Hospital groups and their cleaning services need a robot that disinfects empty rooms with ultraviolet light after manual cleaning. It drives itself from room to room, carries UV-C lamps that shine all round, and turns on the spot beside beds. The operator owns the fleet, runs it every night and pays for its repairs. Ward staff must be able to change a lamp without tools, and technicians must reach the usual failure points on site.

It works indoors at 10 to 35 °C, on vinyl floors, over lift sills and ramps. It is wiped with disinfectant and stands in its own UV light. If anyone comes near, the light must go out. It recharges at the operator's existing stations, which offer two contacts one above the other, 49 mm apart and centred 114 mm above the floor, or from a wall socket.

The maker builds mobile machines in small series. It cuts, bends, welds, machines and assembles, and buys castings, mouldings, extrusions, formed and printed plastics, rubber, coatings and electronics from regional suppliers.

| Need | Target or limit |
|---|---|
| Volume | 300 a year |
| Production cost | at most €24,000 |
| Width × length × height | at most 750 × 1,050 × 1,900 mm |
| Mass | at most 165 kg |
| Rated supply while disinfecting | 48 V, 1,750 W |
| Run time at that power | 2 h |
| Lit height | from 0.8 m or lower to 1.3 m or higher |
| Travel speed | at least 1.2 m/s |
| Ramp; sill | 1:12; 10 mm |
| Push at 1.5 m height, any side | 150 N without falling over |
| Recharge | at most 5 h |
| Protective functions | EN ISO 13849, PL d |

**Design reasoning**

**Light first, then the energy for it**

The rated 1,750 W sets the lamp count. Ballasts and inverter together pass on about 83%, so roughly 1,450 W reaches the lamps. Eight amalgam lamps of 180 W take 1,440 W; a ninth would draw about 1,950 W. I stand the eight upright on a 264 mm circle round an octagonal mirror column. A lamp on a moving arm could reach into shadows, but it adds joints and cables that the operator must maintain, and the robot can simply drive to a second spot. Between their sleeves the lamps are bare from 700 to 1,490 mm, but for two thin supports.

The lamps draw 36 A at 48 V, or 72 Ah in two hours, so I choose a 90 Ah pack, which still gives that when it has aged. A separate 24 V, 40 Ah pack feeds drives and controls. One common pack would need a converter, and a fault in it would strand the robot in a ward.

The lamp pack weighs 39 kg and stands 300 mm high. The deck lies only 231 mm above the floor, so the pack sits on it, between two aluminium cheeks that carry the tower above it. The drive pack hangs in a well at the belly.

**Keeping grip at the foot of a ramp**

Two driven wheels amidships let the robot turn on the spot, with casters at the four corners. On a rigid frame this fails at a 1:12 ramp: with the trailing front casters 265 mm up the slope, they are 22 mm higher, and the drive wheels hang about 12 mm in the air. So each drive wheel shares a bogie arm with its front caster. The body rests on two pivots and two rear casters, and all six wheels stay down on a ramp taken square on. The ramp takes about 3.5° of the ±5° swing.

The pivot lies 125 mm ahead of the axle. I estimate the body's centre 145 mm behind the pivot and 315 mm above it, so the tail lifts only above 145/315 = 0.46 g. The brakes give 2 × 0.8 × 15 / 0.0625 = 384 N, or 0.26 g before gear friction; the motors' peak gives 0.33 g. Soft polyurethane springs over the arms resist a push from behind, and small dampers let the tail down gently. Stiffer springs would take load off the drive wheels.

On the ramp the robot needs 121 N against gravity and about 29 N for rolling, which is 4.7 Nm at each 125 mm wheel. A catalogue motor of 0.64 Nm behind a 15:1 planetary gearhead gives 8.6 Nm continuously, and 230 rpm gives 1.5 m/s. The wheel sits 28.5 mm outside the outer of two 6004 bearings, whose centres are 24 mm apart. That bearing carries 2.2 times the wheel load, about 660 N at 300 N, against a static rating near 5 kN. The blow of a sill is far higher, and its load on the bearing must be worked out before release. At the peak of 15 Nm the 5 mm gear key sees 55 MPa.

One 20 mm shaft passes through both frame walls and carries both bogies. The wheels run 72 mm outside the walls, so a sill struck at speed bends it hard. I estimate up to 510 MPa for a 20 mm sill at full speed, still to be tested, and therefore use quenched and tempered 42CrMo4. The arms are 10 mm S355 plate.

**Steel below, aluminium and plastic above**

At 300 a year I don't want casting tools for the chassis. It is laser-cut sheet and plate, bent and welded, with 3 mm S355 side walls. The walls fork round a solid 50 × 16 mm beam for the rear casters and are welded to it above and below. Shafts, hubs and bearing housings are turned; the front caster brackets are milled. Cheeks, tower seat, mast and foot plate are aluminium: in steel they would add about 19 kg high up, take the robot over the mass limit and let the tail lift sooner.

The cost aim decides the skins. Injection moulds for shells as large as the 590 mm wide hood would weigh on every robot at this volume. One-sided forming tools are far cheaper, so hood, rear cover, skirts and cap are vacuum-formed from 4 mm ABS, trimmed by router and painted. In return they need draft, 4.5° on the upper covers and 3° on the skirts, and generous radii. Fixing blocks with threaded inserts are bonded inside hood, cap, front and rear skirt, since forming gives no bosses.

**A tower that can be relamped on the ward**

An 80 mm mast stands in a 15 mm foot plate. Four M6 tie rods clamp it between this and a 4 mm stainless top plate. The mirror column slips over them, and its hidden formers clear the rods by 19 mm.

Each lamp stands on a silicone ring in a lower sleeve that screws into the foot plate by hand. Its socket slides in an upper sleeve under an 11 N spring. To change a lamp, one pulls out two split grommets, lifts the lamp, unscrews the lower sleeve, draws the lamp down out of its socket and takes it out sideways. Fixed sockets at both ends would need the head taken off.

**People in the room**

Two 270° safety scanners hang at diagonal corners and look out through a 50 mm slot between skirts and hood. Four motion sensors under the cap, each 120° wide, overlap all round. A two-channel safety controller alone feeds the contactors of lamps and drives and the brake relays. A broken sensor lead reads as motion.

**Air and wiring**

Inverter and ballasts lose about 300 W. A rise of 15 K needs 300 / (1.2 × 1,005 × 15) = 0.017 m³/s, or 60 m³/h. Two filtered 120 mm fans blow air in from the tail. It passes inverter and ballasts and leaves through the deck. A duct stops the fans from drawing warm air back out of the bay.

Lamp leads, in fluoropolymer, rise inside the mast and form a loop under the cap that follows each socket. Motor leads cross the bogie pivots with slack. Battery leads are 10 mm² for the lamps and 4 mm² for the drives.

**Putting it together and opening it again**

The bogies are built on the bench and slid onto the pivot shaft. Then come the control shelf from the front, the drive pack from below, deck, lamp pack, tower frame and tower. The hood goes down over the tower before the lamps are fitted; skirts and rear cover come last.

In service the rear cover draws off backward after two screws, and bares main fuse, lamp contactors, ballasts, fans, inverter and charger. With the side and rear skirts and the tail frame off too, the drive pack is let down to the floor on four rods and slides out behind.

**Check against the brief**

- Size: met, 660 × 930 × 1,710 mm of 750 × 1,050 × 1,900 mm.
- Mass: met, about 149 of 165 kg.
- Supply: not shown. 1,440 / 0.83 = 1,735 W lies only 1% under 1,750 W, and the 83% is an estimate. The draw must be measured; below 82.3%, inverter or ballasts must change.
- Run time: met, 2 × 1,750 / 48 = 73 of 90 Ah. With an 80 Ah pack two hours would no longer be certain once a tenth of its capacity was lost, which is too soon for a robot that runs every night. The larger one lasts until 1 − 73 / 90 = 19% is lost and costs some 4 kg. Its case keeps to 260 × 340 × 300 mm, since cheeks, bulkheads and cables hem it in; that makes 163 Wh per litre, which is usual for lithium packs.
- Lit height: met, 700 to 1,490 mm for 800 to 1,300 mm.
- Speed: met, 1.5 against 1.2 m/s.
- Ramp: torque met, 4.7 against 8.6 Nm; grip at its foot to be tested.
- Sill of 10 mm: to be tested. A square 20 mm sill should be taken at about 0.5 m/s. At full speed it would bring foot plate and tie rods close to yield.
- Push: to be tested. Sideways, with the casters turned inward, the support line lies about 0.19 m from the centre: 149 × 9.81 × 0.19 / 1.5 = 185 N. From behind, the rear casters already lift at about 130 N, though the robot doesn't fall: on its buffers it must tip over the front casters, about 0.25 m ahead of the centre, at 149 × 9.81 × 0.25 / 1.5 = 244 N. From the front, about 0.24 m to the rear casters gives 234 N. A pivot further forward would keep the tail down and cost grip.
- Recharge: about 4 h, to be tested. The 1,250 W charger serves the drive pack first, which leaves the lamp pack 14 A for 1.5 h; at 20 A the rest of its 73 Ah takes 2.6 h. A drive pack drained to its cut-off needs 36 / 15 = 2.4 h, which makes 4.4 h in all. Run empty, a 90 Ah pack would need 1.5 + (90 − 21) / 20 = 5 h even before the current tapers, so the computer, which reads the pack's gauge, puts the lamps out once 73 Ah are drawn.
- Station: position met, pads 49 mm apart, centred at 114 mm. The charger needs 58 V at 23 A from them; the operator must still be asked for the stations' voltage, current and polarity. For a wall socket there is a mains inlet behind an open hatch at the tail.
- Lamp change: met, no tools.
- PL d, and light out when someone comes near: to be validated. Category, MTTFD and diagnostic coverage must first be worked out, above all for the motion sensors.
- Temperature, disinfectant and UV on the paint and on bare plastic such as the stop button: to be tested.
- Cost at 300 a year: not costed; the parts list must be priced against €24,000. Formed skins, a welded frame and catalogue drives serve it.

Repair on site is missed for two jobs, which stay in the workshop. The hood is one closed piece and must be lifted over the tower to reach front scanner, computer and lamp board, and the lamp pack needs the tower off and a hoist. That leaves few seams to wipe, but the brief wants these parts reached on site. Before release the hood must open without passing over the tower, and the lamp pack must come out with the tower standing. For the hood I have to work out where it can part round the collar, and how the new seam stays tight and wipes clean; for the pack, which way its 39 kg can slide out between the cheeks, and what bears it meanwhile. The model has neither yet.

design.py (build123d, millimetres) builds the pieces and their assembly, and ends with product, the parts list, where each made piece names the folder of its shop programs. Its other words: bodies: what moves as one, the first standing still; joins: how the copies of a body hold; joints: a tree, each at 0 in the pose drawn; stops: copies that meet at the end of a range; couples: gears, screws, belts and cables; followers: pushed along until they touch; rolls: how it runs on the floor; springs: their two ends; order: each copy with the way it comes from, and how far; show: about six seconds of the product at work; along: threaded on before the wire is fixed; bends: pressed aside as the other moves; yearly: how many are made in a year; spec: the ratings, loads, sizes and flows of such a product; drives: what moves each axis; unit: two parts of one bought reducer or screw; harnesses: wires and cables with their ends, holds and runs, cut to length. Part 1 of 4:

FILE: design.py
"""UV-C disinfection robot: a six-wheeled base, a formed housing and a tower of eight lamps. The nose points to -Y, the robot's left is +X."""

import functools
import math

from build123d import *


# Hood and rear cover. Corners of outlines are (x, y, radius), or (y, z, radius) in side view
HEIGHT, HOOD_Z, DRAFT, WALL = 1710, 228, 4.5, 4
HOOD_X, NOSE_Y, HOOD_BACK_Y, NOSE_R, HOOD_CORNER_R, SHOULDER_R = 295, -412, 250, 450, 200, 16
CROWN_AT, CROWN_R, CROWN_CROSS_R = (0, 270, -1361), 2000, 1900
COLLAR_Z, COLLAR_R, COLLAR_DRAFT, COLLAR_BORE = 650, 163, 20, 305
STEP_Z, STEP_EDGE_R, STEP_ROOT_R = 354, 10, 6
NOSE_STEP = [(-28, -411.4, 30), (308, -410, 28), (290, -170, 30), (-28, -170, 30)]
SEAM = [(-46, 200, 0), (-150, 500, 30), (130, 566, 100), (300, 566, 0)]
COVER_X, COVER_FRONT_Y, TAIL_Y = 290, -160, 504
COVER_HALF = [(COVER_X, -200, 0), (COVER_X, -50, 600), (262, 392, 42), (172, TAIL_Y, 70)]
COVER_TOP = [(-220, 478, 0), (165, 563, 150), (540, 563, 0)]
TAIL_STEP = [(-285, -70, 30), (-100, -70, 30), (-100, 432, 30), (-298, 432, 70)]
COVER_WELL = [(205, -190, 0), (205, 110, 30), (120, 188, 30)]  # clears the tower frame
HOOD_BLOCK_Y, LIP_Y, LIP_X, LIP_H, LIP_SCREW = -140, 488, 120, 36, (100, 255)  # the rear cover forks onto two blocks of the hood and is screwed to the deck's lip
VENT_X, VENT_ROWS, VENT_L, VENT_W = 78, range(404, 510, 15), 112, 8
HATCH_AT, HATCH = (-35, 335), (206, 64)  # reaches the inlet and the isolator
SEAM_LIP, SEAM_FOOT, SEAM_SEAL_T, SEAM_PRESS = 28, 24, 2.5, 0.5
DUCT_W, DUCT_ROOMS, DUCT_RIM, DUCT_GAP = 278, [(300, 384), (390, 517)], 6, 4.2  # one room behind the hatch, one behind the vents
SCREEN_Y, SCREEN_GLASS, SCREEN_CASE, BEZEL = -254, (166, 102), (196, 112), (220, 128)
BEZEL_TOP, SCREEN_FACE, SCREEN_BACK = 2, -4, -28
SCREEN_SCREWS = [(x, y) for x in (-91, 91) for y in (-40, 40)]
BUTTON_SPOTS, STOP_SPOT, BUTTON_HOLE = [(146, -280), (-146, -280)], (0, -343), 22.3  # IEC 60947-5-1 mounting hole
CAMERA_Z, CAMERA_SLOT, CAMERA_Y = 292, (156, 46), -386
GRIP_Z, GRIP = 620, (144, 36)

# Skirts and light band
SKIRT_Z, LEDGE_Z, SKIRT_DRAFT, SKIRT_EDGE_R = 52, 178, 3, 12
DOCK_Y, DOCK_Z, DOCK_PITCH, DOCK_PAD = -379, 114, 49, (26, 17)
SKIRT_HALF = [(46, DOCK_Y, 6), (60, -407, 24), (155, -386, 250), (250, -328, 120), (315, -235, 150), (329, 70, 3000), (321, 370, 50), (222, 497, 80), (0, 520, 600)]
LEDGE_X, LEDGE_FRONT_Y, LEDGE_REAR_Y, SKIRT_GAP = 196, -306, 320, 2
ARCH_Y, ARCH_Z, EAR_Z, FRONT_SKIRT_X, EAR_X = -205, 150, 136, 180, (-198, 187)
SIDE_CUT, EAR_CUT = [(160, -205), (320, -365)], [(-120, -271), (-240, -391)]
DOCK_SCREWS = [(x, s * DOCK_PITCH / 2) for x in (-32, 32) for s in (-1, 1)]
DOCK_PLATE, DOCK_WINDOW = (82, 102, 4), (36, 82, 11)
GASKET_T, GASKET_FITTED, GASKET_GRIP = 2, 1.6, 0.5
TAIL_BAR_X, TAIL_BAR_Z, TAIL_SCREW_X, STAY_X = (60, 165), (8, 48), 120, 80  # backs the rear skirt: bend and end, height over the skirt's edge
TAIL_WASHER = (12, 5.3, 1)  # spares the painted shells
TAIL_BOLT_X = 62
DOCK_BACK, DOCK_BOLTS = 22, [(x, y) for x in (-22, 22) for y in (-32, 0)]
NOSE_STAY_X, NOSE_BAR_Z, NOSE_BAR_GAP, NOSE_BAR_HALF = 42, 58, 0.5, [(165, -420, 0), (165, -362, 0), (90, -335, 30)]
PLUG_Y, PLUG_Z, PLUG_D = 268, 148, 10
BAND_X, BAND_FRONT_Y, BAND_REAR_Y = 223, -330, 350
BAND_SECTION = [(-2, 0), (6, 0), (6, 2), (0, 2), (0, 14), (35, 0), (40, 0), (40, 0.6), (0, 16.4), (0, 45), (-2, 45)]
BAND_RUNS = {"left": (-240, 346), "right": (-300, 240), "front": (-176, 176), "rear": (-192, 164)}
STRIP_L = {"Side LED strip": 410, "End LED strip": 280}
STRIP_Z, LENS_D, LENS_HOLE, LENSES = 30, 7, 7.5, [(y, 27) for y in range(-126, 127, 36)]  # the end strips' LEDs look through their bands

# Chassis
PLATE, SHEET, THIN = 4, 3, 2
FRAME_X, FRAME_FRONT_Y, FRAME_REAR_Y, BELLY_Z, SHELF_Z, DECK_Z = 150, -260, 280, 50, 123, 231
FRAME_IN, SHELF_TOP, DECK_TOP = FRAME_X - SHEET, SHELF_Z + PLATE, DECK_Z + PLATE
SHELF_END_Y, SHELF_NOSE, SHELF_FRONT_Z = -8, (135, -205), 222
RAIL, RAIL_Y = (15, 10), (-160, -12)
RAIL_X, RAIL_HOLES = FRAME_IN - RAIL[0] / 2, [(0, RAIL_Y[0] + 12), (0, RAIL_Y[1] - 12)]
TIE_TUBE, TIE_TUBE_AT, HAND_HOLE, HAND_HOLE_Z = (25, 20, 2 * FRAME_IN), (-44, 72), (160, 54, 12), 185
TRAY_Y, WELL_H, WELL_RAIL, WELL_RAIL_Y, WELL_HOLES = (82, 274), 45, (20, 10), (90, 232), [(0, 110), (0, 218)]
WELL_X, HANGER_L = 115, 70
WELL_TOP, WELL_RAIL_X = BELLY_Z + SHEET, FRAME_X + WELL_RAIL[0] / 2
POST, POST_L, POST_THREAD, POST_Y = 25, 50, 22, 170
FRAME_BOLTS = [(s * (FRAME_X + POST / 2), y) for s in (1, -1) for y in (-POST_Y, POST_Y)]
DECK_BOLTS = [(0, FRAME_REAR_Y + POST / 2)]
LUG_REACH, LUG_W, OUTRIGGER_L, OUTRIGGER_SET, DRIVER_HOLE = 58, 40, 112, 8, 14
LUGS = [(s * FRAME_X, y, 90 - 90 * s) for s in (1, -1) for y in (-POST_Y - s * OUTRIGGER_SET, POST_Y - s * OUTRIGGER_SET, 220 - 10 * s)]
LUGS += [(x, y, a) for y, a in ((FRAME_FRONT_Y, -90), (FRAME_REAR_Y, 90)) for x in (-110, 110)]
BLOCK_W, BLOCK_H, BLOCK_L, BLOCK_REACH, INSERT_D = 20, 14, 28, 18, 6
BLOCK_LEAN = BLOCK_H * math.tan(math.radians(DRAFT))
DECK_OUTLINE = [(-100, -386, 20), (158, -398, 6), (158, -345, 6), (240, -263, 6), (282, -263, 6), (282, -50, 0), (253, 385, 30), (171, LIP_Y, 50), (-171, LIP_Y, 20),
                (-216, 434, 3), (-144, 362, 6), (-226, 280, 6), (-280, 334, 3), (-282, -50, 0), (-282, -235, 150), (-205, -350, 150)]
DECK_WINDOW, DECK_GROMMET, WALL_GROMMET, GROMMET_HOLE = ((0, -216), (152, 74)), (-40, -284), (-110, 196), 30
CABLE_WINDOW, PACK_WINDOW_AT = (100, 36, 14), (-71, 224)
DECK_VENT, DECK_VENTS = (64, 8), [(-57, -340), (-43, -340), (-184, -236), (-198, -236)]  # air leaves along both finned sides of the computer

# Running gear
WHEEL_R, WHEEL_W, TRACK, AXLE_Y, WHEELBASE, TRAIL = 62.5, 32, 445, 35, 606, 38
CASTER_Y, REAR_CASTER_Y, CASTER_X, REAR_CASTER_X = AXLE_Y - WHEELBASE / 2, AXLE_Y + WHEELBASE / 2, 220, 200
CASTER_SEAT_Z, CROWN_Z, BRACKET_TOP, BRACKET_R, BRACKET_EDGE, RACE_D, BRACKET_SCREW_Y = 144, 133, 160, 31, 4, 44, 18
BRACKET_NOTCH_R, BRACKET_NOTCH_Y = BRACKET_R + 7, CASTER_Y + 11  # in the side skirts' ledges, for the bracket as it rises and the buffer gives
BEAM_W, BEAM_T, BEAM_X, BEAM_ACCESS = 50, BRACKET_TOP - CASTER_SEAT_Z, 228, 14
BEAM_FORK_Z, BEAM_FORK_R, BEAM_PLAY = (130, 172), 30, 0.2  # each side wall forks round the beam and is welded to it above and below
# The rear casters stay down to 0.45 g; brakes give 0.29 g and motors 0.33 g at most. The foot of a 1:12 ramp takes 3.5 degrees of the swing
PIVOT, PIVOT_D, PIVOT_PLAY, PIVOT_X, BOGIE_SWING = (-90, 85), 20, 0.1, 200, 5
BUFFERS, BUFFER_D, BUFFER_H, BUFFER_STUD, BUFFER_THREAD = [(-POST_Y, DECK_Z - POST_L - POST), (38, 126)], 20, 15, 10, 12
# A push from behind at 1.5 m meets 130 N at first and 140 N at the buffers: the bogie springs are soft, to leave the drive wheels their grip at a ramp's foot; the dampers let the tail down again at 0.1 m/s
BOGIE_SPRING_Y, BOGIE_SPRING, BOGIE_PRELOAD = -240, (22, 40), 0.5
ARM_HEEL_Z, DAMPER_Y, DAMPER_D, DAMPER_PITCH, DAMPER_L, DAMPER_STROKE, DAMPER_BUTTON = 99, -5, 14, 1.5, 70, 20, 5  # the stroke outlasts the buffer's give
DAMPER_BODY, DAMPER_BLOCK = DAMPER_BUTTON + DAMPER_STROKE / 2, (DAMPER_Y - POST / 2, BUFFERS[1][0] + POST / 2)
KEEPER, KEEPER_T, KEEPER_SLOT, KEEPER_DROP = (22, 44), 5, 6, 7  # the slot faces forward, clear of the fibres that the wheel loads stretch
KEEPER_X, KEEPER_SCREWS = FRAME_IN - KEEPER_T / 2, [(PIVOT[0] - 19, PIVOT[1] + d) for d in (-15, 15)]
ARM_X, ARM_T, ARM_BORE = 160, 10, 50
ARM_OUTLINE = [(69, 28, 8), (69, ARM_HEEL_Z, 8), (-20, ARM_HEEL_Z, 30), (-110, 133, 30), (-192, 133, 20), (-222, BRACKET_TOP, 10), (-301, BRACKET_TOP, 6), (-301, 130, 6), (-238, 130, 20), (-110, 54, 30), (-5, 28, 20)]
HUB_D, HUB_ENDS, BUSH_D, BUSH_L, BUSH_FLANGE, BUSH_PRESS = 36, (-7.2, 37.2), 25, 16, 2.5, 0.06
RATIO, DRIVE_FLANGE, DRIVE_SCREWS = 15, 64, [(x, y) for x in (-26, 26) for y in (-26, 26)]
BEARING_D, BEARING_BORE, BEARING_W, BEARING_AT = 42, 20, 12, (4, 28)  # 6004; along the axle from the arm's inner face
HOUSING_FLANGE, HOUSING_END, HOUSING_D, HOUSING_RIM = 18, 43, 54, 84
SHIM = (47, 37, 1)  # DIN 988; its thickness is picked to suit the arm's plate and leave the bearings 0.1 of end float
WHEEL_AT = TRACK / 2 - WHEEL_W / 2 - ARM_X
SHAFT_ENDS, SHAFT_GEAR_D, SHAFT_COLLAR, END_THREAD, KEY_PLAY = (-26, WHEEL_AT + WHEEL_W - 0.5), 16, 26, 17, 0.2
KEYS = {"wheel": (6, 22, WHEEL_AT + 15, 6.5), "gear": (5, 22, -13, 5)}  # DIN 6885: width, length, middle, floor; 38 and 55 MPa on the flanks at peak torque

# Tower frame and batteries
CHEEK_X, CHEEK_Y, SEAT_Z, SEAT_T, SEAT_D = 139, 190, 623, 12, 304
CHEEK_OUT, CHEEK_HEAD = CHEEK_X + PLATE, 70
CHEEK_WINDOW_Z, BULKHEAD_Z, BULKHEAD_FLANGE = 570, (400, 525), 32
SEAT_SCREWS = [(x, y) for x in (126, -126) for y in (-48, 48)]
BULKHEAD_SCREWS = [(CHEEK_Y - 19, z) for z in (BULKHEAD_Z[0] + 18, BULKHEAD_Z[1] - 18)]
BALLAST_Y, BALLAST_Z = 56, 400
LAMP_PACK, DRIVE_PACK, DRIVE_PACK_Y, STRAP_W, STRAP_X, STRAP_FOOT = (260, 340, 300), (220, 179, 122), sum(TRAY_Y) / 2, 30, 95, 29
PAD, PAD_R, PAD_T, PAD_SQUEEZE = (200, STRAP_W - 2), 3, 10, 3  # firm EPDM sponge: still squeezed by 12% when case, strap and pad stray by 1.8 together
SIDE_PAD, SPONGE_T, SPONGE_FITTED, PACK_STEP = (120, 20), 5, 3.5, 100
PANEL_Y, PANEL_X, PANEL_TOP, FAN_Z, FAN_T, FAN_PITCH = 470, 160, 525, 456, 25, 105  # 120 mm fan pattern
PANEL_SCREWS, INLET_X, SWITCH_X, ISOLATOR_X = [(x, PANEL_Y - 42) for x in (-120, 0, 95)], -112, -45, 30
PANEL_EARTHS, DECK_EARTH, TOP_EARTH = [(-70, 290), (-149, 305), (149, 475), (-100, 375)], (-114, 372), (78, 67.5)  # the last by radius and angle
INVERTER_EARTH, CHEEK_EARTH, FRAME_EARTHS = (149, 340), (0, 265), [(217, 90), (-217, -90)]

# Tower. Each upper sleeve covers a sprung socket. With its lower sleeve unscrewed, a lamp draws down out of the socket and leaves sideways, without tools
LAMPS, LAMP_R, LAMP_D, LAMP_END_D, LAMP_BASE, LAMP_FOOT, LAMP_PIN_L, LAMP_GLASS = 8, 132, 25, 18, 14, 8, 8, (693, 1497)
LAMP_PINS = [(x, y) for x in (-3.2, 3.2) for y in (-4, 4)]  # G10q base
SLEEVE_D, SLEEVE_BORE, CUP_H, CUP_FLOOR, SLEEVE_Z = 30, 27, 50, 11, 1490
CUSHION, CUSHION_GROOVE = (28, 18.6, 4), (28.4, 5)  # the ring stays in its groove
CUP_THREAD, CUP_STUB, CUP_RELIEF = 8, 9, (6.2, 2)
FORK_BORE, FORK_MOUTH, CLIP_MOUTH = 32, 30, 18  # each support holds a lamp in an open fork, which a split grommet closes
CUP_STEP = LAMP_GLASS[0] - COLLAR_Z - CUSHION[2]
FOOT_D, FOOT_T, TOP_D, TOP_Z, CABLE_BORE, TOWER_SCREW_R = 300, 15, 300, 1652, 64, 122
TOP_FACE = TOP_Z + PLATE
SEAL_T, DOWEL_D, DOWEL_L, DOWEL_HOLE, DOWELS = 4, 8, 55, 8.1, [(0, -85), (0, 85)]  # they locate foot plate and mirror column
SOCKET_H, SPRING_D, SPRING_WIRE, SPRING_COILS, SPRING_FREE = 38, 25, 1.5, 12, 160  # 11 N on each lamp, whatever its length within 3 mm
SOCKET_NOSE, SOCKET_KEY, SOCKET_LIFT, KEY_SLOT_W = 3, (-12.6, 0, 30), 28, 6  # a screw's head keys the socket in a slot of the sleeve and ends its travel
SOCKET_DROP = LAMP_GLASS[1] + SOCKET_NOSE - SLEEVE_Z  # an empty socket stands flush in the sleeve's mouth
SPRING_Z = LAMP_GLASS[1] + SOCKET_H
LEAD_HOLE, BOND_HOLE, BOND_EARTH, FORMER_EARTH = 18, (96, 236), (88, 270), (70, 202.5)  # the mirror column's earth lead, by radius and angle
MIRROR_AF, MIRROR_T, MIRROR_TOP, SUPPORT_Z, SUPPORT_T, TAB_RISE = 200, 1, 1602, (953, 1286), 1.5, 12
MAST_D, ROD_R, ROD_L, ROD_HOLE, ROD_SPACER = 80, 48, 1030, 6.2, (10, 7, TOP_Z - MIRROR_TOP + 1)
MAST_SEAT, MAST_LEAD, FORMER_BORE, FORMER_DOWEL_HOLE = (MAST_D + 0.6, 4), 1, 140, 8.3  # the hidden formers pass the tie rods with 19 to spare
COLUMN_SCREW_Z = [COLLAR_Z + 10, *(z + TAB_RISE for z in SUPPORT_Z), MIRROR_TOP - TAB_RISE - 1]
COLUMN_TABS = (0, 45, 180, 225)
RETAINER_SCREWS, SENSOR_R = [(-8, y) for y in (-23, 23)], 126
SENSOR_FACE, SENSOR_STEM, SENSOR_PEG = 20, 11, (13, 0)  # the window stands 9 outside the sleeves and faces away from all lamps
CAP_Z, CAP_R = 1645, 156
CAP_BLOCK_R = CAP_R - WALL - (TOP_FACE - CAP_Z) * math.tan(math.radians(DRAFT)) - 0.4 - BLOCK_REACH

# Bought electrical units: case, then the screw holes of their flange
UNITS = {
    "Motor controller": ((160, 76, 30), [(x, y) for x in (-60, 60) for y in (-44, 44)]),
    "Safety controller": ((130, 40, 55), [(-71, 0), (71, 0)]),
    "Computer": ((110, 90, 45), [(0, -51), (0, 51)]),
    "Loudspeaker": ((50, 50, 26), [(-31, 0), (31, 0)]),
    "Router": ((70, 60, 28), [(0, -36), (0, 36)]),
    "Inverter": ((95, 170, 215), [(x, y) for x in (-32, 32) for y in (-91, 91)]),
    "Charger": ((70, 140, 170), [(x, y) for x in (-22, 22) for y in (-76, 76)]),
    "Ballast": ((100, 210, 42), [(0, -111), (0, 111)]),
    "Contactor": ((40, 44, 46), [(0, -28), (0, 28)]),
    "Fuse": ((24, 44, 46), [(0, -28), (0, 28)]),
}
FLANGE_T, LINK_PITCH, LINK_T, LUG_T, SOCKET_RIM = 3, 46, 2, 1.2, 3
X, Y, Z, NX, NY, NZ = (1, 0, 0), (0, 1, 0), (0, 0, 1), (-1, 0, 0), (0, -1, 0), (0, 0, -1)
# Plug bodies: width, height, depth in the socket
PLUGS = {**{f"JST XH {n}": (2.3 + 2.5 * n, 5.7, 5) for n in (2, 3, 4, 6)}, **{f"Micro-Fit 2x{n}": (0.9 + 3 * n, 6.9, 6) for n in (2, 3, 4, 5, 11)}, **{f"Mini-Fit 2x{n}": (1.2 + 4.2 * n, 9.6, 9) for n in (2, 3, 4)},
         "JST GH 4": (6.2, 4.2, 3), "JST PH 6": (13.8, 4.5, 4.5), "JST PH 8": (17.8, 4.5, 4.5), "Micro-Fit 2": (3.9, 6.9, 6), "MR60": (19, 8, 8), "XT90": (21, 10, 10), "XT60": (15.5, 8.2, 8), "M8 4": (11, 11, 7), "M12 8": (15, 15, 9),
         "RJ45": (13.5, 13, 13), "USB-A": (16, 8, 12), "USB-C": (12, 6.5, 6.5), "pluggable 5.08 3": (15.3, 15, 8)}
# Sockets and studs of each unit: kind, place on its face, way out, way along the pins
PORTS = {
    "Motor controller": {"left phases": ("MR60", (38, 24, 30), Z, X), "right phases": ("MR60", (-38, 24, 30), Z, X), "left signals": ("Micro-Fit 2x4", (15, 24, 30), Z, X), "right signals": ("Micro-Fit 2x4", (-15, 24, 30), Z, X),
                         "bus": ("Micro-Fit 2x3", (-55, -22, 30), Z, X), "speeds": ("JST PH 8", (-22, -24, 30), Z, X), "torque off": ("JST XH 2", (25, -24, 30), Z, X),
                         "minus": ("ring M6", (66, 26, 30), Z, X), "plus": ("ring M6", (66, -26, 30), Z, X)},
    "Safety controller": {"front": ("Micro-Fit 2x4", (28, -4, 55), Z, X), "rear": ("Micro-Fit 2x4", (-22, -4, 55), Z, X), "lan": ("RJ45", (3, -4, 55), Z, X), "supply": ("Micro-Fit 2x11", (-42, 0, 55), Z, Y),
                          "outputs": ("Micro-Fit 2x5", (52, 6, 55), Z, X), "buttons": ("JST XH 4", (-57, -6, 55), Z, Y), "speeds": ("JST PH 8", (26, 14, 55), Z, X)},
    "Computer": {"usb": ("USB-A", (20, -26, 45), Z, X), "lan 1": ("RJ45", (38, 0, 45), Z, X), "lan 2": ("RJ45", (-36, 45, 24), Y, X), "supply": ("Micro-Fit 2x2", (15, 30, 45), Z, X), "audio": ("JST XH 2", (42, 24, 45), Z, Y)},
    "Loudspeaker": {"audio": ("JST XH 2", (-14, 12, 26), Z, Y)},
    "Router": {"lan 1": ("RJ45", (-22, -14, 28), Z, X), "lan 2": ("RJ45", (-22, 12, 28), Z, X), "lan 3": ("RJ45", (20, 30, 13), Y, X), "supply": ("Micro-Fit 2", (2, 18, 28), Z, X)},
    "Inverter": {"plus": ("ring M6", (-30, 20, 215), Z, X), "minus": ("ring M6", (-30, 60, 215), Z, X), "left": ("Mini-Fit 2x3", (25, -50, 215), Z, X), "right": ("Mini-Fit 2x3", (-20, -50, 215), Z, X),
                 "earth": ("ring M6", (20, 60, 215), Z, X)},
    "Charger": {"lamp pack": ("XT90", (14, -50, 170), Z, X), "drive pack": ("XT60", (-16, -50, 170), Z, X), "dock": ("XT90", (-18, -10, 170), Z, Y), "mains": ("pluggable 5.08 3", (-35, 35, 130), NX, Y),
                "signals": ("JST XH 6", (22, -15, 170), Z, Y)},
    "Ballast": {"lamp 1": ("Mini-Fit 2x2", (16, 105, 26), Y, X), "lamp 2": ("Mini-Fit 2x2", (34, 105, 26), Y, X), "control": ("JST XH 4", (0, 60, 42), Z, X), "mains": ("pluggable 5.08 3", (0, -70, 42), Z, X)},
    "Contactor": {"in": ("ring M6", (0, 12, 46), Z, X), "out": ("ring M6", (0, -12, 46), Z, X), "coil": ("JST XH 4", (14, 0, 46), Z, Y)},
    "Fuse": {"in": ("ring M6", (0, 12, 46), Z, X), "out": ("ring M6", (0, -12, 46), Z, X)},
    "Drive battery": {"plus": ("ring M6", (95, -77, PACK_STEP), Z, X), "minus": ("ring M6", (62, -77, PACK_STEP), Z, X), "controls": ("Mini-Fit 2x2", (-95, -75, PACK_STEP), Z, X),
                      "charge": ("XT60", (-50, 46, DRIVE_PACK[2]), Z, X), "remote": ("JST XH 2", (-92, 46, DRIVE_PACK[2]), Z, X)},
    "Lamp battery": {"plus": ("ring M6", (55, 170, 130), Y, X), "minus": ("ring M6", (5, 170, 130), Y, X), "charge": ("XT90", (-36, 170, 130), Y, X), "data": ("JST XH 3", (-54, -170, 130), NY, X)},
    "Motor stator": {"phases": ("MR60", (39, 0, -78), X, Z)},
    "Brake magnet": {"coil": ("Micro-Fit 2", (36, 0, -131), X, Z)},
    "Encoder": {"signals": ("JST PH 8", (31, 0, -147), X, Y)},
    "Scanner": {"system": ("M12 8", (0, 54, 124), Y, X), "data": ("M8 4", (0, 54, 96), Y, X)},
    "Camera": {"usb": ("USB-C", (45, 25, 0), Y, X)},
    "Screen": {"link": ("JST XH 4", (-40, 0, SCREEN_BACK), NZ, X)},
    "Stop button": {"contacts": ("JST PH 6", (0, 0, -34), NZ, X)},
    "Key switch": {"contacts": ("JST XH 4", (0, 0, -34), NZ, X)},
    "Button": {"contacts": ("JST XH 2", (0, 0, -34), NZ, X)},
    "Dock contacts": {"out": ("XT90", (-20, 30, -DOCK_BACK), NZ, X)},
    "Isolator": {"in": ("ring M6", (-14, 0, -34), NZ, X), "out": ("ring M6", (14, 0, -34), NZ, X)},
    **{strip: {end: ("JST XH 4", (-6, s * (length / 2 - 12), 0), NX, Y) for end, s in (("in", -1), ("out", 1))} for strip, length in STRIP_L.items()},
}
# The two circuit boards: size and screw holes
BOARD_T, BOARD_HOLE, STANDOFF_L = 1.6, 3.2, 10
POWER_BOARD, LAMP_BOARD = (150, 84), (150, 100)
POWER_HOLES, LAMP_HOLES = ([(x * (w / 2 - 5), y * (h / 2 - 5)) for x in (-1, 0, 1) for y in (-1, 1)] for w, h in (POWER_BOARD, LAMP_BOARD))
POWER_BOARD_AT, LAMP_BOARD_Z = (-15, -162), sum(BULKHEAD_Z) / 2
# Slots for cable ties: place and the cable's direction in degrees
DECK_TIES = [(x, y, 90) for x in (-194, -240) for y in (-120, 10, 140)] + [(-112, -228, 0), (10, 345, 90), (-97, 320, 90)]
SHELF_TIES = [(-122, -40, 90)]
CHEEK_TIES = [(-150, 460, 0), (150, 460, 0), (-165, 390, 90), (165, 390, 90)]
BULKHEAD_TIES = [(-105, 460, 0), (105, 460, 0), (-92, 512, 90), (92, 512, 90), (0, 460, 0), (116, 512, 90), (105, 432, 0), (-116, 512, 90)]
TOP_TIES = [22.5 + 90 * k for k in range(4)] + [247.5]
TOP_TIE_R, PANEL_TIE_Z = 62, 495

UP, DOWN = (Align.CENTER, Align.CENTER, Align.MIN), (Align.CENTER, Align.CENTER, Align.MAX)
CUT = Mode.SUBTRACT
PITCH = {3: 0.5, 4: 0.7, 5: 0.8, 6: 1, 8: 1.25, 10: 1.5, 12: 1.75}
CORE = {6: 5, 8: 6.8, 10: 8.5}
CLEAR = {3: 3.4, 4: 4.5, 5: 5.5, 6: 6.6, 8: 9, 10: 11}
CLINCH_HOLE, STANDOFF_HOLE = {3: 4.2, 4: 5.4, 5: 6.4, 6: 8.7}, 4.2


# Sketches and features that many pieces use

def outline(corners, inset=0):
    """A polygon whose corners are rounded by their third number."""
    turn = sum(a[0] * b[1] - a[1] * b[0] for a, b in zip(corners, corners[1:] + corners[:1]))
    with BuildSketch(mode=Mode.PRIVATE) as s:
        Polygon(*[c[:2] for c in (corners if turn > 0 else corners[::-1])], align=None)
        for x, y, *r in corners:
            if r and r[0]:
                fillet(s.vertices().sort_by_distance((x, y, 0))[0], r[0])
        if inset:
            offset(amount=-inset, kind=Kind.INTERSECTION)
    return s.sketch


def both_sides(half):
    return half + [(-x, y, r) for x, y, r in half[::-1] if x]


def rounded(w, h, r, at=(0, 0)):
    return outline([(at[0] + x * w / 2, at[1] + y * h / 2, r) for x, y in ((-1, -1), (1, -1), (1, 1), (-1, 1))])


def folded(path, t, r=None):
    """The section of a bent sheet. The metal lies to the left of the path; r is the inner radius."""
    r, spots = r or t, [Vector(p) for p in path]
    lefts = [Vector(Z).cross(b - a).normalized() for a, b in zip(spots, spots[1:])]
    near, far = [], []
    for p, a, b in zip(spots, lefts[:1] + lefts, lefts + lefts[-1:]):
        q, turn = p + (a + b) * t / (1 + a.dot(b)), a.cross(b).Z
        near.append((p.X, p.Y, (r + t * (turn > 0)) * (abs(turn) > 1e-6)))
        far.append((q.X, q.Y, (r + t * (turn < 0)) * (abs(turn) > 1e-6)))
    return outline(near + far[::-1])


def turned(profile, mode=Mode.ADD):
    """Revolves corners (radius, z) about Z."""
    revolve(Plane.XZ * outline(profile), Axis.Z, mode=mode)


def block(x, y, z, mode=Mode.ADD):
    """A box between pairs of coordinates."""
    with Locations(tuple(sum(v) / 2 for v in (x, y, z))):
        Box(*(abs(v[1] - v[0]) for v in (x, y, z)), mode=mode)


def rounds(d, span, spots=((0, 0),), plane=Plane.XY, mode=Mode.ADD):
    """Cylinders at spots of a plane, between two distances from it."""
    with Locations(*(plane.location * Pos(x, y, sum(span) / 2) for x, y in spots)):
        Cylinder(d / 2, abs(span[1] - span[0]), mode=mode)


def holes(d, span, spots=((0, 0),), plane=Plane.XY):
    rounds(d, span, spots, plane, CUT)


def blind_threads(m, depth, plane, spots=((0, 0),)):
    """Tapped holes under a plane, drilled three pitches deeper."""
    holes(m, (0, -depth), spots, plane)
    holes(CORE[m], (0, -depth - 3 * PITCH[m]), spots, plane)


def tie_slots(spots, span, plane=Plane.XY):
    with Locations(*(plane.location * Pos(x, y, sum(span) / 2) * Rot(Z=a) * Pos(0, side) for x, y, a in spots for side in (-5, 5))):
        Box(7, 3.5, abs(span[1] - span[0]), mode=CUT)


def polar(r, angle):
    return r * math.cos(math.radians(angle)), r * math.sin(math.radians(angle))


def circle_of(r, count, first=0):
    return [polar(r, first + 360 * k / count) for k in range(count)]


def facing(at, way, x=None):
    """A place whose Z axis points along way."""
    return Plane(at, x_dir=x, z_dir=way).location


def spots_on(place, spots):
    return [tuple((place * Pos(*p)).position)[:2] for p in spots]


def ports(unit):
    for kind, at, out, row in PORTS[unit].values():
        with Locations(facing(at, out, row)):
            if kind == "ring M6":
                Cylinder(3, 10, align=UP)
            elif kind in ("M8 4", "M12 8"):
                d, _, depth = PLUGS[kind]
                Cylinder(d / 2 + 1.5, SOCKET_RIM, align=UP)
                with Locations((0, 0, SOCKET_RIM)):
                    Cylinder(d / 2 + 0.2, depth + 0.2, align=DOWN, mode=CUT)
                    Cylinder(d / 4, depth + 0.2, align=DOWN)  # the contacts
            else:
                w, h, depth = PLUGS[kind]
                Box(w + 3, h + 3, SOCKET_RIM, align=UP)
                with Locations((0, 0, SOCKET_RIM)):
                    Box(w + 0.4, h + 0.4, depth + 0.2, align=DOWN, mode=CUT)
                    Box(w / 2, h / 5, depth + 0.2, align=DOWN)  # the contacts


def ring(outer, bore, height):
    with BuildPart() as p:
        Cylinder(outer / 2, height, align=UP)
        Hole(bore / 2)
    return p.part


# Where things stand

def on_crown(x, y):
    """The hood's top at x, y, with Z along its normal."""
    lean = math.asin(x / CROWN_CROSS_R)
    tip = math.asin((CROWN_AT[1] - y) / (CROWN_R - CROWN_CROSS_R * (1 - math.cos(lean))))
    return Pos(CROWN_AT) * Rot(X=math.degrees(tip)) * Pos(0, 0, CROWN_R - CROWN_CROSS_R) * Rot(Y=math.degrees(lean)) * Pos(0, 0, CROWN_CROSS_R)


def against_wall(x, y, angle, sag=0):
    """A fixing block on the deck, against the cover whose lower edge passes through x, y."""
    back = WALL / math.cos(math.radians(DRAFT)) + (DECK_TOP - HOOD_Z) * math.tan(math.radians(DRAFT)) + 0.05 + sag
    return Pos(x, y, DECK_TOP) * Rot(Z=angle) * Pos(-BLOCK_REACH - back, 0)


def on_tail(x, z):
    """The rear cover's tail at x, z, with Z along its normal."""
    return Pos(x, TAIL_Y - (z - HOOD_Z) * math.tan(math.radians(DRAFT)), z) * Rot(X=DRAFT - 90)


SIDES = (1, -1)
LIP_SCREWS_AT = [on_tail(s * LIP_SCREW[0], LIP_SCREW[1]) for s in SIDES]
DUCT_AT = on_tail(0, HOOD_Z) * Pos(0, 0, -WALL - DUCT_GAP) * Rot(Z=180)
TAIL_SWEEP = math.atan2(SKIRT_HALF[-1][1] - SKIRT_HALF[-2][1], SKIRT_HALF[-2][0])
TAIL_LEAN = math.atan(math.tan(math.radians(SKIRT_DRAFT)) / math.cos(TAIL_SWEEP))
TAIL_SLOPE = math.tan(TAIL_SWEEP) * math.cos(TAIL_LEAN)
TAIL_BAR_AT = Pos(0, SKIRT_HALF[-1][1] - WALL / math.cos(math.radians(SKIRT_DRAFT)) / math.cos(TAIL_SWEEP), SKIRT_Z) * Rot(X=math.degrees(TAIL_LEAN))
BAR_HOLES = [facing((s * TAIL_SCREW_X, -TAIL_SCREW_X * TAIL_SLOPE, sum(TAIL_BAR_Z) / 2), (s * TAIL_SLOPE, 1, 0), Z) for s in SIDES]
BAR_SCREWS_AT = [TAIL_BAR_AT * at * Pos(0, 0, WALL) for at in BAR_HOLES]
TAIL_BEAM_AT, TAIL_BOLTS = facing((0, REAR_CASTER_Y + BEAM_W / 2, CASTER_SEAT_Z + BEAM_T / 2), Y, X), [(s * TAIL_BOLT_X, 0) for s in SIDES]
CHEEK_WINDOW, PACK_WINDOW = Plane.YZ.offset(CHEEK_X).location * Pos(0, CHEEK_WINDOW_Z), Pos(*PACK_WINDOW_AT)
WELL_RAILS_AT = [Pos(s * WELL_RAIL_X, 0, WELL_TOP) for s in SIDES]
HANGERS = [spot for at in WELL_RAILS_AT for spot in spots_on(at, WELL_HOLES)]
SCREEN_AT = on_crown(0, SCREEN_Y)
GRIP_AT = Pos(0, -COLLAR_R - (COLLAR_Z - GRIP_Z) * math.tan(math.radians(COLLAR_DRAFT)), GRIP_Z) * Rot(X=90 - COLLAR_DRAFT)
DOCK_AT = Pos(0, DOCK_Y + (DOCK_Z - SKIRT_Z) * math.tan(math.radians(SKIRT_DRAFT)), DOCK_Z) * Rot(X=90 - SKIRT_DRAFT)
CORNER_AT, CORNER_BUTTONS, CORNER_SCREWS = Pos(-213, -308, DECK_Z) * Rot(Z=-45), [(-16, -32), (17, -32)], [(-20, 20), (20, 20)]
CORNER_DROP = 48  # the caster bracket rises under the panel as the buffer gives
SCANNER_Z, SCANNER_BACK, SCANNER_WELL = 164, 54, 52
SCANNERS_AT = [Pos(240, -347, SCANNER_Z) * Rot(Z=45), Pos(-226, 364, SCANNER_Z) * Rot(Z=225)]
SCANNER_SCREWS, SCANNER_FEET = [(x, z) for x in (-36, 36) for z in (98, 138)], [(x, SCANNER_BACK + 25) for x in (-26, 26)]
CAMERA_AT, CAMERA_DEPTH, CAMERA_SCREWS, CAMERA_FEET = Pos(0, CAMERA_Y, CAMERA_Z), 25, [(-22, 0), (22, 0)], [(-18, 45), (18, 45)]
DRIVES_AT = [facing((s * ARM_X, AXLE_Y, WHEEL_R), (s, 0, 0), Z) for s in SIDES]
HUBS_AT = [facing((s * ARM_X, *PIVOT), (s, 0, 0), Z) for s in SIDES]
CASTERS = {"front left": (CASTER_X, CASTER_Y), "front right": (-CASTER_X, CASTER_Y), "rear left": (REAR_CASTER_X, REAR_CASTER_Y), "rear right": (-REAR_CASTER_X, REAR_CASTER_Y)}
LUGS_AT = [Pos(x, y, LEDGE_Z - WALL) * Rot(Z=a) for x, y, a in LUGS]
BANDS_AT = {"left": Pos(BAND_X, 0, LEDGE_Z), "right": Pos(-BAND_X, 0, LEDGE_Z) * Rot(Z=180), "front": Pos(0, BAND_FRONT_Y, LEDGE_Z) * Rot(Z=-90), "rear": Pos(0, BAND_REAR_Y, LEDGE_Z) * Rot(Z=90)}
STRIPS_AT = {k: at * Pos(-2, 0, STRIP_Z) for k, at in BANDS_AT.items()}
STEP_SKEW = math.atan2(NOSE_STEP[1][1] - NOSE_STEP[0][1], NOSE_STEP[1][0] - NOSE_STEP[0][0])
HOOD_BLOCKS = [against_wall(s * HOOD_X, HOOD_BLOCK_Y, 90 - 90 * s) for s in SIDES] + [
    against_wall(125, NOSE_STEP[0][1] + (125 - NOSE_STEP[0][0]) * math.tan(STEP_SKEW), math.degrees(STEP_SKEW) - 90),
    against_wall(polar(NOSE_R, -105)[0], NOSE_Y + NOSE_R + polar(NOSE_R, -105)[1], -105, 0.1)]
CAP_BLOCKS = [Rot(Z=67.5 + 90 * k) * Pos(CAP_BLOCK_R, 0, TOP_FACE) for k in range(4)]
SKIRT_FIXINGS = [at * Pos(LUG_REACH, 0, WALL) * Rot(Z=90) for at in LUGS_AT]
SIDE_FIXINGS, SKIRT_BLOCKS = SKIRT_FIXINGS[:6], SKIRT_FIXINGS[6:]  # the side skirts are screwed from above, through holes in the deck
LAMPS_AT = [Rot(Z=360 * k / LAMPS) * Pos(LAMP_R, 0) for k in range(LAMPS)]
SENSORS_AT = [Rot(Z=22.5 + 90 * k) * Pos(SENSOR_R, 0, TOP_Z) for k in range(4)]
DRIVE_PACK_AT, LAMP_PACK_AT = Pos(0, DRIVE_PACK_Y, WELL_TOP), Pos(0, 0, DECK_TOP + THIN)
DRIVE_STRAP_SCREWS = [(s * (DRIVE_PACK[0] / 2 + 21), DRIVE_PACK_Y) for s in SIDES]
LAMP_STRAP_SCREWS = [(x, s * (LAMP_PACK[1] / 2 + 21)) for x in (STRAP_X, -STRAP_X) for s in SIDES]
DRIVE_CHAIN, LAMP_CHAIN = ([at * Pos(0, -(LINK_PITCH + 24) * k) for k in range(3)] for at in (Pos(112, -48, SHELF_TOP), Pos(62, 244, DECK_TOP) * Rot(Z=180)))
SHELF_UNITS = [("Motor controller", Pos(0, -62, SHELF_TOP)), ("Safety controller", Pos(0, -230, SHELF_TOP)), *zip(("Fuse", "Contactor", "Contactor"), DRIVE_CHAIN)]
DECK_UNITS = [("Computer", Pos(-120, -304, DECK_TOP)), ("Router", Pos(98, -318, DECK_TOP)), ("Inverter", Pos(157, 320, DECK_TOP)), ("Charger", Pos(-50, 330, DECK_TOP)),
              ("Loudspeaker", Pos(18, -292, DECK_TOP)), *zip(("Fuse", "Contactor", "Contactor"), LAMP_CHAIN)]
UNIT_AT = dict(SHELF_UNITS[:2] + DECK_UNITS[:5])
CHEEKS_AT = [Rot(Z=0), Rot(Z=180)]
BALLASTS_AT = [turn * facing((CHEEK_OUT, y, BALLAST_Z), X, Y) for turn in CHEEKS_AT for y in (-BALLAST_Y, BALLAST_Y)]
BALLAST_SCREWS = [(y, BALLAST_Z + z) for y in (-BALLAST_Y, BALLAST_Y) for _, z in UNITS["Ballast"][1]]
POWER_BOARD_PLACE = Pos(*POWER_BOARD_AT, SHELF_Z + STANDOFF_L)
LAMP_BOARD_PLACE = facing((0, THIN - CHEEK_Y - STANDOFF_L, LAMP_BOARD_Z), NY, X)
FANS_AT = [facing((s * VENT_X, PANEL_Y, FAN_Z), Y, X) for s in SIDES]
FAN_SCREWS = [(x * FAN_PITCH / 2, y * FAN_PITCH / 2) for x in SIDES for y in SIDES]
INLET_AT, SWITCH_AT, ISOLATOR_AT = (facing((x, PANEL_Y, HATCH_AT[1]), Y, X) for x in (INLET_X, SWITCH_X, ISOLATOR_X))
INLET_SCREWS, ISOLATOR_SCREWS = [(-20, 0), (20, 0)], [(-24, 0), (24, 0)]
DECK_NUTS = LAMP_STRAP_SCREWS + PANEL_SCREWS + spots_on(CAMERA_AT, CAMERA_FEET) + [spot for at in SCANNERS_AT for spot in spots_on(at, SCANNER_FEET)]


# Skin. A form's inset is 0 for the outside and WALL for the forming tool

def drafted(plan, inset, z0, z1, base=HOOD_Z, draft=DRAFT):
    lean = math.radians(draft)
    extrude(Plane.XY.offset(z0) * plan(inset / math.cos(lean) + (z0 - base) * math.tan(lean)), z1 - z0, dir=Z, taper=draft)


def hood_plan(inset):
    with BuildSketch(mode=Mode.PRIVATE) as s:
        Rectangle(2 * (HOOD_X - inset), 4 * NOSE_R)
        for y in (NOSE_Y + NOSE_R, HOOD_BACK_Y - NOSE_R):
            with Locations((0, y)):
                Circle(NOSE_R - inset, mode=Mode.INTERSECT)
        fillet(s.vertices(), HOOD_CORNER_R - inset)
    return s.sketch


def collar_cone(inset, mode=Mode.ADD):
    slope, top = math.tan(math.radians(COLLAR_DRAFT)), COLLAR_R - inset / math.cos(math.radians(COLLAR_DRAFT))
    depth, drop = 90, min(inset, WALL)
    with Locations((0, 0, COLLAR_Z - depth)):
        Cone(top + depth * slope, top + drop * slope, depth - drop, rotation=(0, 0, 90), align=UP, mode=mode)


def scanner_step(shell, corners, inset, z0):
    """Adds the low corner that covers a scanner, blended into the wall above it."""
    top = STEP_Z - inset
    with BuildPart(mode=Mode.PRIVATE) as step:
        drafted(functools.partial(outline, corners), inset, z0, top)
        fillet(step.edges().group_by(Axis.Z)[-1], STEP_EDGE_R - inset)
    add(step.part)
    level = [e for e in shell.edges() if all(abs((e @ t).Z - top) < 0.001 for t in (0, 0.5, 1))]
    fillet([e for e in level if shell.part.is_inside((0.99 * (e @ 0.5).X, 0.99 * (e @ 0.5).Y, top + 2))], STEP_ROOT_R + inset)


@functools.cache
def hood_form(inset):
    z0 = HOOD_Z - 10 * bool(inset)
    with BuildPart(mode=Mode.PRIVATE) as p:
        drafted(hood_plan, inset, z0, COLLAR_Z + 20)
        with BuildSketch(Plane(CROWN_AT, X, NY)):
            with Locations((0, CROWN_R - CROWN_CROSS_R)):
                Circle(CROWN_CROSS_R - inset)
            with Locations((0, CROWN_R - 300)):
                Rectangle(700, 700, mode=Mode.INTERSECT)
        revolve(axis=Axis(CROWN_AT, X), revolution_arc=30, mode=Mode.INTERSECT)
        fillet(max(p.faces(), key=lambda f: f.normal_at().Z).edges(), SHOULDER_R - inset)
        collar_cone(inset)
        fillet(p.edges(Select.NEW), 5 + inset)
        fillet(p.faces().sort_by(Axis.Z)[-1].edges(), 9 - inset)
        scanner_step(p, NOSE_STEP, inset, z0)
    return p.part


def grip_oval(grow=0):
    (w, h), end_r = GRIP, 9
    side_r = ((w / 2 - end_r) ** 2 + (h / 2) ** 2 - end_r**2) / (h - 2 * end_r)
    with BuildSketch(mode=Mode.PRIVATE) as s:
        for side, mode in ((1, Mode.ADD), (-1, Mode.INTERSECT)):
            with Locations((0, side * (side_r - h / 2))):
                Circle(side_r + grow, mode=mode)
        fillet(s.vertices(), end_r + grow)
    return s.sketch


def camera_slot(y, grow=0, size=CAMERA_SLOT):
    with BuildSketch(mode=Mode.PRIVATE) as s:
        SlotOverall(size[0] + 2 * grow, size[1] + 2 * grow)
    return Plane((0, y, CAMERA_Z), X, NY) * s.sketch


def screen_opening():
    return SCREEN_AT * rounded(SCREEN_CASE[0] + 2, SCREEN_CASE[1] + 2, 5)


def seam_cut():
    return Plane.YZ * outline(SEAM + [(SEAM[-1][0], SEAM[0][1])])


def make_hood():
    with BuildPart() as p:
        add(hood_form(0))
        add(hood_form(WALL), mode=CUT)
        extrude(seam_cut(), HOOD_X + 20, both=True, mode=CUT)
        holes(COLLAR_BORE, (COLLAR_Z - 10, COLLAR_Z))
        extrude(screen_opening(), 12, both=True, mode=CUT)
        extrude(GRIP_AT * Pos(0, 0, 2) * grip_oval(), -28, mode=CUT)
        extrude(camera_slot(CAMERA_Y), 40, mode=CUT)
        with Locations(*(on_crown(*spot) for spot in (STOP_SPOT, *BUTTON_SPOTS))):
            Cylinder(BUTTON_HOLE / 2, 12, mode=CUT)
    return p.part


def make_seam_seal():  # its foot is bonded inside the hood's edge, and its lip lies on the rear cover all round the cut-out
    over_cover = lambda rise: Plane.YZ * outline(COVER_TOP + [(COVER_TOP[-1][0], 0), (COVER_TOP[0][0], 0)], -rise)
    with BuildPart() as hollow:
        drafted(hood_plan, WALL + SEAM_SEAL_T, STEP_Z, COLLAR_Z)
        extrude(over_cover(SEAM_SEAL_T - SEAM_PRESS), HOOD_X, both=True, mode=CUT)
        drafted(hood_plan, WALL + SEAM_LIP, STEP_Z, COLLAR_Z)
    with BuildPart() as p:
        drafted(hood_plan, WALL, STEP_Z, COLLAR_Z)
        extrude(over_cover(SEAM_FOOT), HOOD_X, both=True, mode=Mode.INTERSECT)
        extrude(over_cover(-SEAM_PRESS), HOOD_X, both=True, mode=CUT)
        block((-HOOD_X, HOOD_X), (NOSE_Y, COVER_FRONT_Y), (0, COLLAR_Z), CUT)
        add(hollow.part, mode=CUT)
    return p.part


def make_screen_bezel():
    with BuildPart() as p:
        extrude(Plane.XY.offset(BEZEL_TOP) * rounded(*BEZEL, 9), -10)
        fillet(p.edges().group_by(Axis.Z)[-1], 1.5)
        add(SCREEN_AT.inverse() * hood_form(0), mode=CUT)
        extrude(Plane.XY.offset(SCREEN_FACE) * rounded(*SCREEN_CASE, 4), BEZEL_TOP - SCREEN_FACE)
        extrude(rounded(SCREEN_GLASS[0] + 0.6, SCREEN_GLASS[1] + 0.6, 1.3), 5, both=True, mode=CUT)
        holes(CLEAR[3], (-5, 5), SCREEN_SCREWS)
    return p.part


def make_grip_cup():
    with BuildPart() as core:
        collar_cone(WALL + 8)
    with BuildPart() as hollow:
        extrude(GRIP_AT * grip_oval(), -40)
        collar_cone(WALL + 6, CUT)
    with BuildPart() as p:
        extrude(GRIP_AT * grip_oval(6), -40)
        collar_cone(WALL + 0.05, Mode.INTERSECT)
        add([core.part, hollow.part], mode=CUT)
    return p.part


def make_camera_bezel():
    back = CAMERA_Y - 1
    with BuildPart() as p:
        extrude(camera_slot(back, 5), 30)
        add(Pos(0, 0.05) * hood_form(WALL), mode=Mode.INTERSECT)
        extrude(camera_slot(back - 2, -1), 30, mode=CUT)
        extrude(camera_slot(back, size=(112, 16)), 5, mode=CUT)
    return p.part

@functools.cache
def cover_form(inset):
    z0 = HOOD_Z - 10 * bool(inset)
    with BuildPart(mode=Mode.PRIVATE) as p:
        drafted(functools.partial(outline, both_sides(COVER_HALF)), inset, z0, COVER_TOP[-1][1] + 15)
        extrude(Plane.YZ * outline(COVER_TOP + [(COVER_TOP[-1][0], 0), (COVER_TOP[0][0], 0)], inset), HOOD_X + 20, both=True, mode=Mode.INTERSECT)
        rim = [e for f in p.faces() if f.normal_at().Z > 0.9 for e in f.edges()]
        fillet([e for e in rim if sum(e.is_same(other) for other in rim) == 1], 10 - inset)
        scanner_step(p, TAIL_STEP, inset, z0)
    return p.part


def hatch():
    return Plane.XZ.offset(-TAIL_Y) * rounded(*HATCH, 12, HATCH_AT)


FORK_L, FORK_LEAD, FORK_Z = HOOD_BLOCK_Y + BLOCK_W / 2 + 3 - COVER_FRONT_Y, 4, (DECK_TOP - 1, DECK_TOP + BLOCK_H)


def cover_fork():  # slides over a block of the hood
    mouth, (low, high) = COVER_FRONT_Y, FORK_Z
    return Plane.YZ * outline([(mouth, low), (mouth + FORK_L, low), (mouth + FORK_L, high), (mouth + FORK_LEAD, high), (mouth, high + FORK_LEAD)])


def make_rear_cover():
    """It draws off backward from under the hood, and bares fuse, contactors, ballasts, fans, inverter, charger and the plugs of hood and drive pack."""
    with BuildPart() as p:
        add(cover_form(0))
        add(cover_form(WALL), mode=CUT)
        block((-400, 400), (-400, COVER_FRONT_Y), (0, COLLAR_Z), CUT)
        extrude(outline(both_sides(COVER_WELL)), COLLAR_Z, mode=CUT)
        with BuildSketch(Plane.XZ.offset(-TAIL_Y)):
            with Locations(*((s * VENT_X, z) for s in SIDES for z in VENT_ROWS)):
                SlotOverall(VENT_L, VENT_W)
        extrude(amount=40, mode=CUT)
        extrude(hatch(), 40, mode=CUT)
        extrude(cover_fork(), HOOD_X, both=True, mode=CUT)
        with Locations(*LIP_SCREWS_AT):
            Cylinder(CLEAR[5] / 2, 3 * WALL, mode=CUT)
    return p.part


def duct_rooms(grow=0, rooms=DUCT_ROOMS):
    """Width, height, corner radius and middle of each."""
    return [(DUCT_W + 2 * grow, high - low + 2 * grow, 2 + grow, (0, (low + high) / 2 - HOOD_Z + 1.5)) for low, high in rooms]


def duct_rim(grow=DUCT_RIM):
    return duct_rooms(grow, [(DUCT_ROOMS[0][0], DUCT_ROOMS[-1][1])])[0]


def duct_frame(width):
    grow = (DUCT_RIM - width) / 2
    return rounded(*duct_rim(grow + width)) - [rounded(*room) for room in duct_rooms(grow)]


def make_tail_duct():  # the fans draw through the vents alone, and the hatch is shut off from the bay
    with BuildPart() as p:
        extrude(DUCT_AT * duct_frame(DUCT_RIM), -THIN)
        extrude(DUCT_AT * duct_frame(SHEET), PANEL_Y - TAIL_Y)
        split(bisect_by=Plane.XZ.offset(-PANEL_Y), keep=Keep.BOTTOM)
    return p.part


def make_duct_gasket():  # stops air only, and bears lightly on the cover
    with BuildPart() as p:
        extrude(duct_frame(DUCT_RIM), SPONGE_T)
    return p.part


@functools.cache
def skirt_form(inset):
    with BuildPart(mode=Mode.PRIVATE) as p:
        drafted(functools.partial(outline, both_sides(SKIRT_HALF)), inset, SKIRT_Z - 10 * bool(inset), LEDGE_Z - inset, SKIRT_Z, SKIRT_DRAFT)
        fillet(p.edges().group_by(Axis.Z)[-1], SKIRT_EDGE_R - inset)
    return p.part


def skirt_between(x, y):
    add(skirt_form(0))
    block(x, y, (0, HOOD_Z), Mode.INTERSECT)
    add(skirt_form(WALL), mode=CUT)
    holes(CLEAR[5], (LEDGE_Z - 5, LEDGE_Z), [tuple(at.position)[:2] for at in SKIRT_BLOCKS])
    holes(CLEAR[6], (LEDGE_Z - 5, LEDGE_Z), [tuple(at.position)[:2] for at in SIDE_FIXINGS])  # M5, with room for the weldment's error


def corner_cut(s):
    (x0, y0), (x1, y1) = SIDE_CUT
    return outline([(s * x0, y0), (s * x1, y1), (s * x0, y1)])


def bracket_notch(s, inset=0):
    with BuildSketch(mode=Mode.PRIVATE) as notch:
        Circle(BRACKET_NOTCH_R - inset)
    return Pos(s * CASTER_X, BRACKET_NOTCH_Y) * notch.sketch


def wheel_arch():
    return Plane.YZ * outline([(ARCH_Y, 20), (ARCH_Y, ARCH_Z, 14), (-360, ARCH_Z), (-360, 20)])


def side_skirt(s):
    skirt_between((s * LEDGE_X, s * 400), (-400, 600))
    extrude(corner_cut(s), HOOD_Z, mode=CUT)
    extrude(bracket_notch(s), HOOD_Z, mode=CUT)
    extrude(wheel_arch(), 400, both=True, mode=CUT)


@functools.cache
def plug_place():
    ray = Axis((-400, PLUG_Y, PLUG_Z), X)
    point, normal = min(skirt_form(0).find_intersection_points(ray), key=lambda hit: hit[0].X)
    return facing(point, normal)


def scanner_well(inset=0, k=1):
    with BuildSketch(mode=Mode.PRIVATE) as s:
        Circle(SCANNER_WELL - inset)
    return SCANNERS_AT[k] * s.sketch


def scanner_notch(inset=0):
    """The rear scanner's well, open toward the frame so that the right skirt slides on."""
    with BuildSketch(mode=Mode.PRIVATE) as s:
        SlotCenterToCenter(40, 2 * (SCANNER_WELL - inset))
    return Pos(SCANNERS_AT[1].position + (20, 0, 0)) * s.sketch


def make_left_skirt():
    with BuildPart() as p:
        side_skirt(1)
        extrude(scanner_well(k=0), 20, both=True, mode=CUT)
    return p.part


def make_right_skirt():
    with BuildPart() as p:
        side_skirt(-1)
        extrude(scanner_notch(), 20, mode=CUT)
        holes(PLUG_D, (-6, 6), plane=Plane(plug_place()))
    return p.part


def ear_cut():
    return outline([*EAR_CUT, (EAR_CUT[1][0], EAR_CUT[0][1])])


def caster_notch(s):
    return Plane.XZ * outline([(s * FRONT_SKIRT_X, 30), (s * FRONT_SKIRT_X, EAR_Z, 12), (s * 225, EAR_Z), (s * 225, 30)])


def dock_window():
    return Plane.XZ * rounded(*DOCK_WINDOW, (0, DOCK_Z))


def make_front_skirt():
    with BuildPart() as p:
        skirt_between(EAR_X, (-500, LEDGE_FRONT_Y))
        extrude(ear_cut(), HOOD_Z, mode=CUT)
        for s in SIDES:
            extrude(caster_notch(s), 500, mode=CUT)
        extrude(dock_window(), 500, mode=CUT)
        holes(CLEAR[3], (-6, 6), DOCK_SCREWS, Plane(DOCK_AT))
    return p.part


def make_rear_skirt():
    with BuildPart() as p:
        skirt_between((SKIRT_GAP - LEDGE_X, LEDGE_X - SKIRT_GAP), (LEDGE_REAR_Y, 600))
        extrude(scanner_well(), 20, mode=CUT)
        with Locations(*BAR_SCREWS_AT):
            Cylinder(CLEAR[5] / 2, 3 * WALL, mode=CUT)
    return p.part


def make_dock_gasket():  # seals on the skirt and closes round both pads and the four screws
    with BuildPart() as p:
        with BuildSketch():
            RectangleRounded(*DOCK_PLATE)
            with GridLocations(0, DOCK_PITCH, 1, 2):
                RectangleRounded(*(side - GASKET_GRIP for side in DOCK_PAD), 1, mode=CUT)
        extrude(amount=GASKET_T)
        holes(3 - GASKET_GRIP, (0, GASKET_T), DOCK_SCREWS)
    return p.part


def make_dock_plate():
    with BuildPart() as p:
        with BuildSketch():
            RectangleRounded(*DOCK_PLATE)
            with GridLocations(0, DOCK_PITCH, 1, 2):
                RectangleRounded(DOCK_PAD[0] + 1, DOCK_PAD[1] + 1, 1, mode=CUT)
        extrude(amount=THIN)
        holes(CLEAR[3], (0, THIN), DOCK_SCREWS)
    return p.part


def light_band(run):
    """An opal cove along Y that closes the scanner slot; the front one is mitred to follow the nose."""
    (start, end), over = BAND_RUNS[run], 5 * (run == "front")
    with BuildPart() as p:
        extrude(Plane.XZ.offset(-end - over) * outline(BAND_SECTION), end - start + 2 * over)
        if over:
            extrude(outline([(-10, start - 10), (50, start + 50), (50, end - 50), (-10, end + 10)]), 60, mode=Mode.INTERSECT)
        if run in ("front", "rear"):
            holes(LENS_HOLE, (-3, 1), LENSES, Plane.YZ)
    return p.part


def make_left_band():
    return light_band("left")


def make_right_band():
    return light_band("right")


def make_front_band():
    return light_band("front")


def make_rear_band():
    return light_band("rear")


def make_fixing_block():  # bonded into the covers
    with BuildPart() as p:
        back = BLOCK_REACH - BLOCK_L
        extrude(Plane.XZ * outline([(back, 0), (BLOCK_REACH, 0), (BLOCK_REACH - BLOCK_LEAN, BLOCK_H), (back, BLOCK_H)]), BLOCK_W / 2, both=True)
        holes(INSERT_D, (0, BLOCK_H))
    return p.part


def cap_form(inset):
    slope, rim, drop = math.tan(math.radians(DRAFT)), 40, 10 * bool(inset)
    section = outline(both_sides([(CAP_R + 20 * slope, -20, 0), (CAP_R - rim * slope, rim, 14), (CAP_R - 28, HEIGHT - CAP_Z, 20)]), inset)
    with BuildPart(mode=Mode.PRIVATE) as p:
        with BuildSketch(Plane.XZ):
            add(section)
            with Locations((0, -drop)):
                Rectangle(2 * CAP_R, CAP_R, align=Align.MIN, mode=Mode.INTERSECT)
        revolve()
    return p.part


def make_cap():
    with BuildPart() as p:
        add(cap_form(0))
        add(cap_form(WALL), mode=CUT)
    return p.part


# Chassis: a welded frame with a bolted deck. The shelf draws out forward. The battery well is let down to the floor on four hanger rods and, with the tail frame off,
# slides out backward under the caster beam

def make_side_wall():
    tail, beam, over_caster = REAR_CASTER_Y + BEAM_W / 2, REAR_CASTER_Y - BEAM_W / 2, 136
    (low, high), jaw = BEAM_FORK_Z, CASTER_SEAT_Z - BEAM_PLAY
    with BuildPart() as p:
        extrude(outline([(FRAME_FRONT_Y, DECK_Z), (FRAME_FRONT_Y, over_caster, 4), (-182, over_caster, 10), (-135, BELLY_Z, 10), (AXLE_Y - 44, BELLY_Z, 4), (AXLE_Y - 44, 112, 12),
                         (AXLE_Y + 44, 112, 12), (AXLE_Y + 44, WELL_TOP, 3), (243, WELL_TOP, 3), (243, 95, 10), (290, low, BEAM_FORK_R), (tail, low, 3), (tail, jaw), (beam, jaw), (beam, BRACKET_TOP),
                         (tail, BRACKET_TOP), (tail, high, 3), (FRAME_REAR_Y, high, BEAM_FORK_R), (FRAME_REAR_Y, DECK_Z)]), SHEET)
        extrude(rounded(*HAND_HOLE, (AXLE_Y, HAND_HOLE_Z)), SHEET, mode=CUT)  # reaches the drive fuse, the pack's terminals and the motor plugs
        holes(PIVOT_D, (0, SHEET), [PIVOT])
        holes(CLEAR[5], (0, SHEET), KEEPER_SCREWS)
    return p.part


def make_end_wall():
    with BuildPart() as p:
        block((-FRAME_IN, FRAME_IN), (SHELF_Z, DECK_Z), (0, SHEET))
        extrude(rounded(2 * WELL_X + 20, 2 * CASTER_SEAT_Z, 6), SHEET, mode=CUT)  # passes the drive pack
    return p.part


def make_tie_tube():
    return ring(*TIE_TUBE)


def make_shelf_rail():
    with BuildPart() as p:
        block((-RAIL[0] / 2, RAIL[0] / 2), RAIL_Y, (0, RAIL[1]))
        holes(CLEAR[5], (0, RAIL[1]), RAIL_HOLES)  # M4, with room for the weldment's error
    return p.part


def make_shelf():
    through = (SHELF_Z, SHELF_TOP)
    with BuildPart() as p:
        extrude(Plane.YZ * folded([(FRAME_FRONT_Y, SHELF_FRONT_Z), (FRAME_FRONT_Y, SHELF_Z), (SHELF_END_Y, SHELF_Z)], PLATE), FRAME_IN - 1, both=True)
        for s in SIDES:  # clear of the swivelling casters
            block((s * SHELF_NOSE[0], s * FRAME_X), (FRAME_FRONT_Y, SHELF_NOSE[1]), (SHELF_Z, DECK_Z), CUT)
        holes(GROMMET_HOLE, (-FRAME_FRONT_Y, -FRAME_FRONT_Y - PLATE), [WALL_GROMMET], Plane.XZ)
        holes(4, through, [spot for unit, at in SHELF_UNITS for spot in spots_on(at, UNITS[unit][1])] + [(s * RAIL_X, y) for s in SIDES for _, y in RAIL_HOLES])
        holes(STANDOFF_HOLE, through, spots_on(POWER_BOARD_PLACE, POWER_HOLES))
        tie_slots(SHELF_TIES, through)
    return p.part
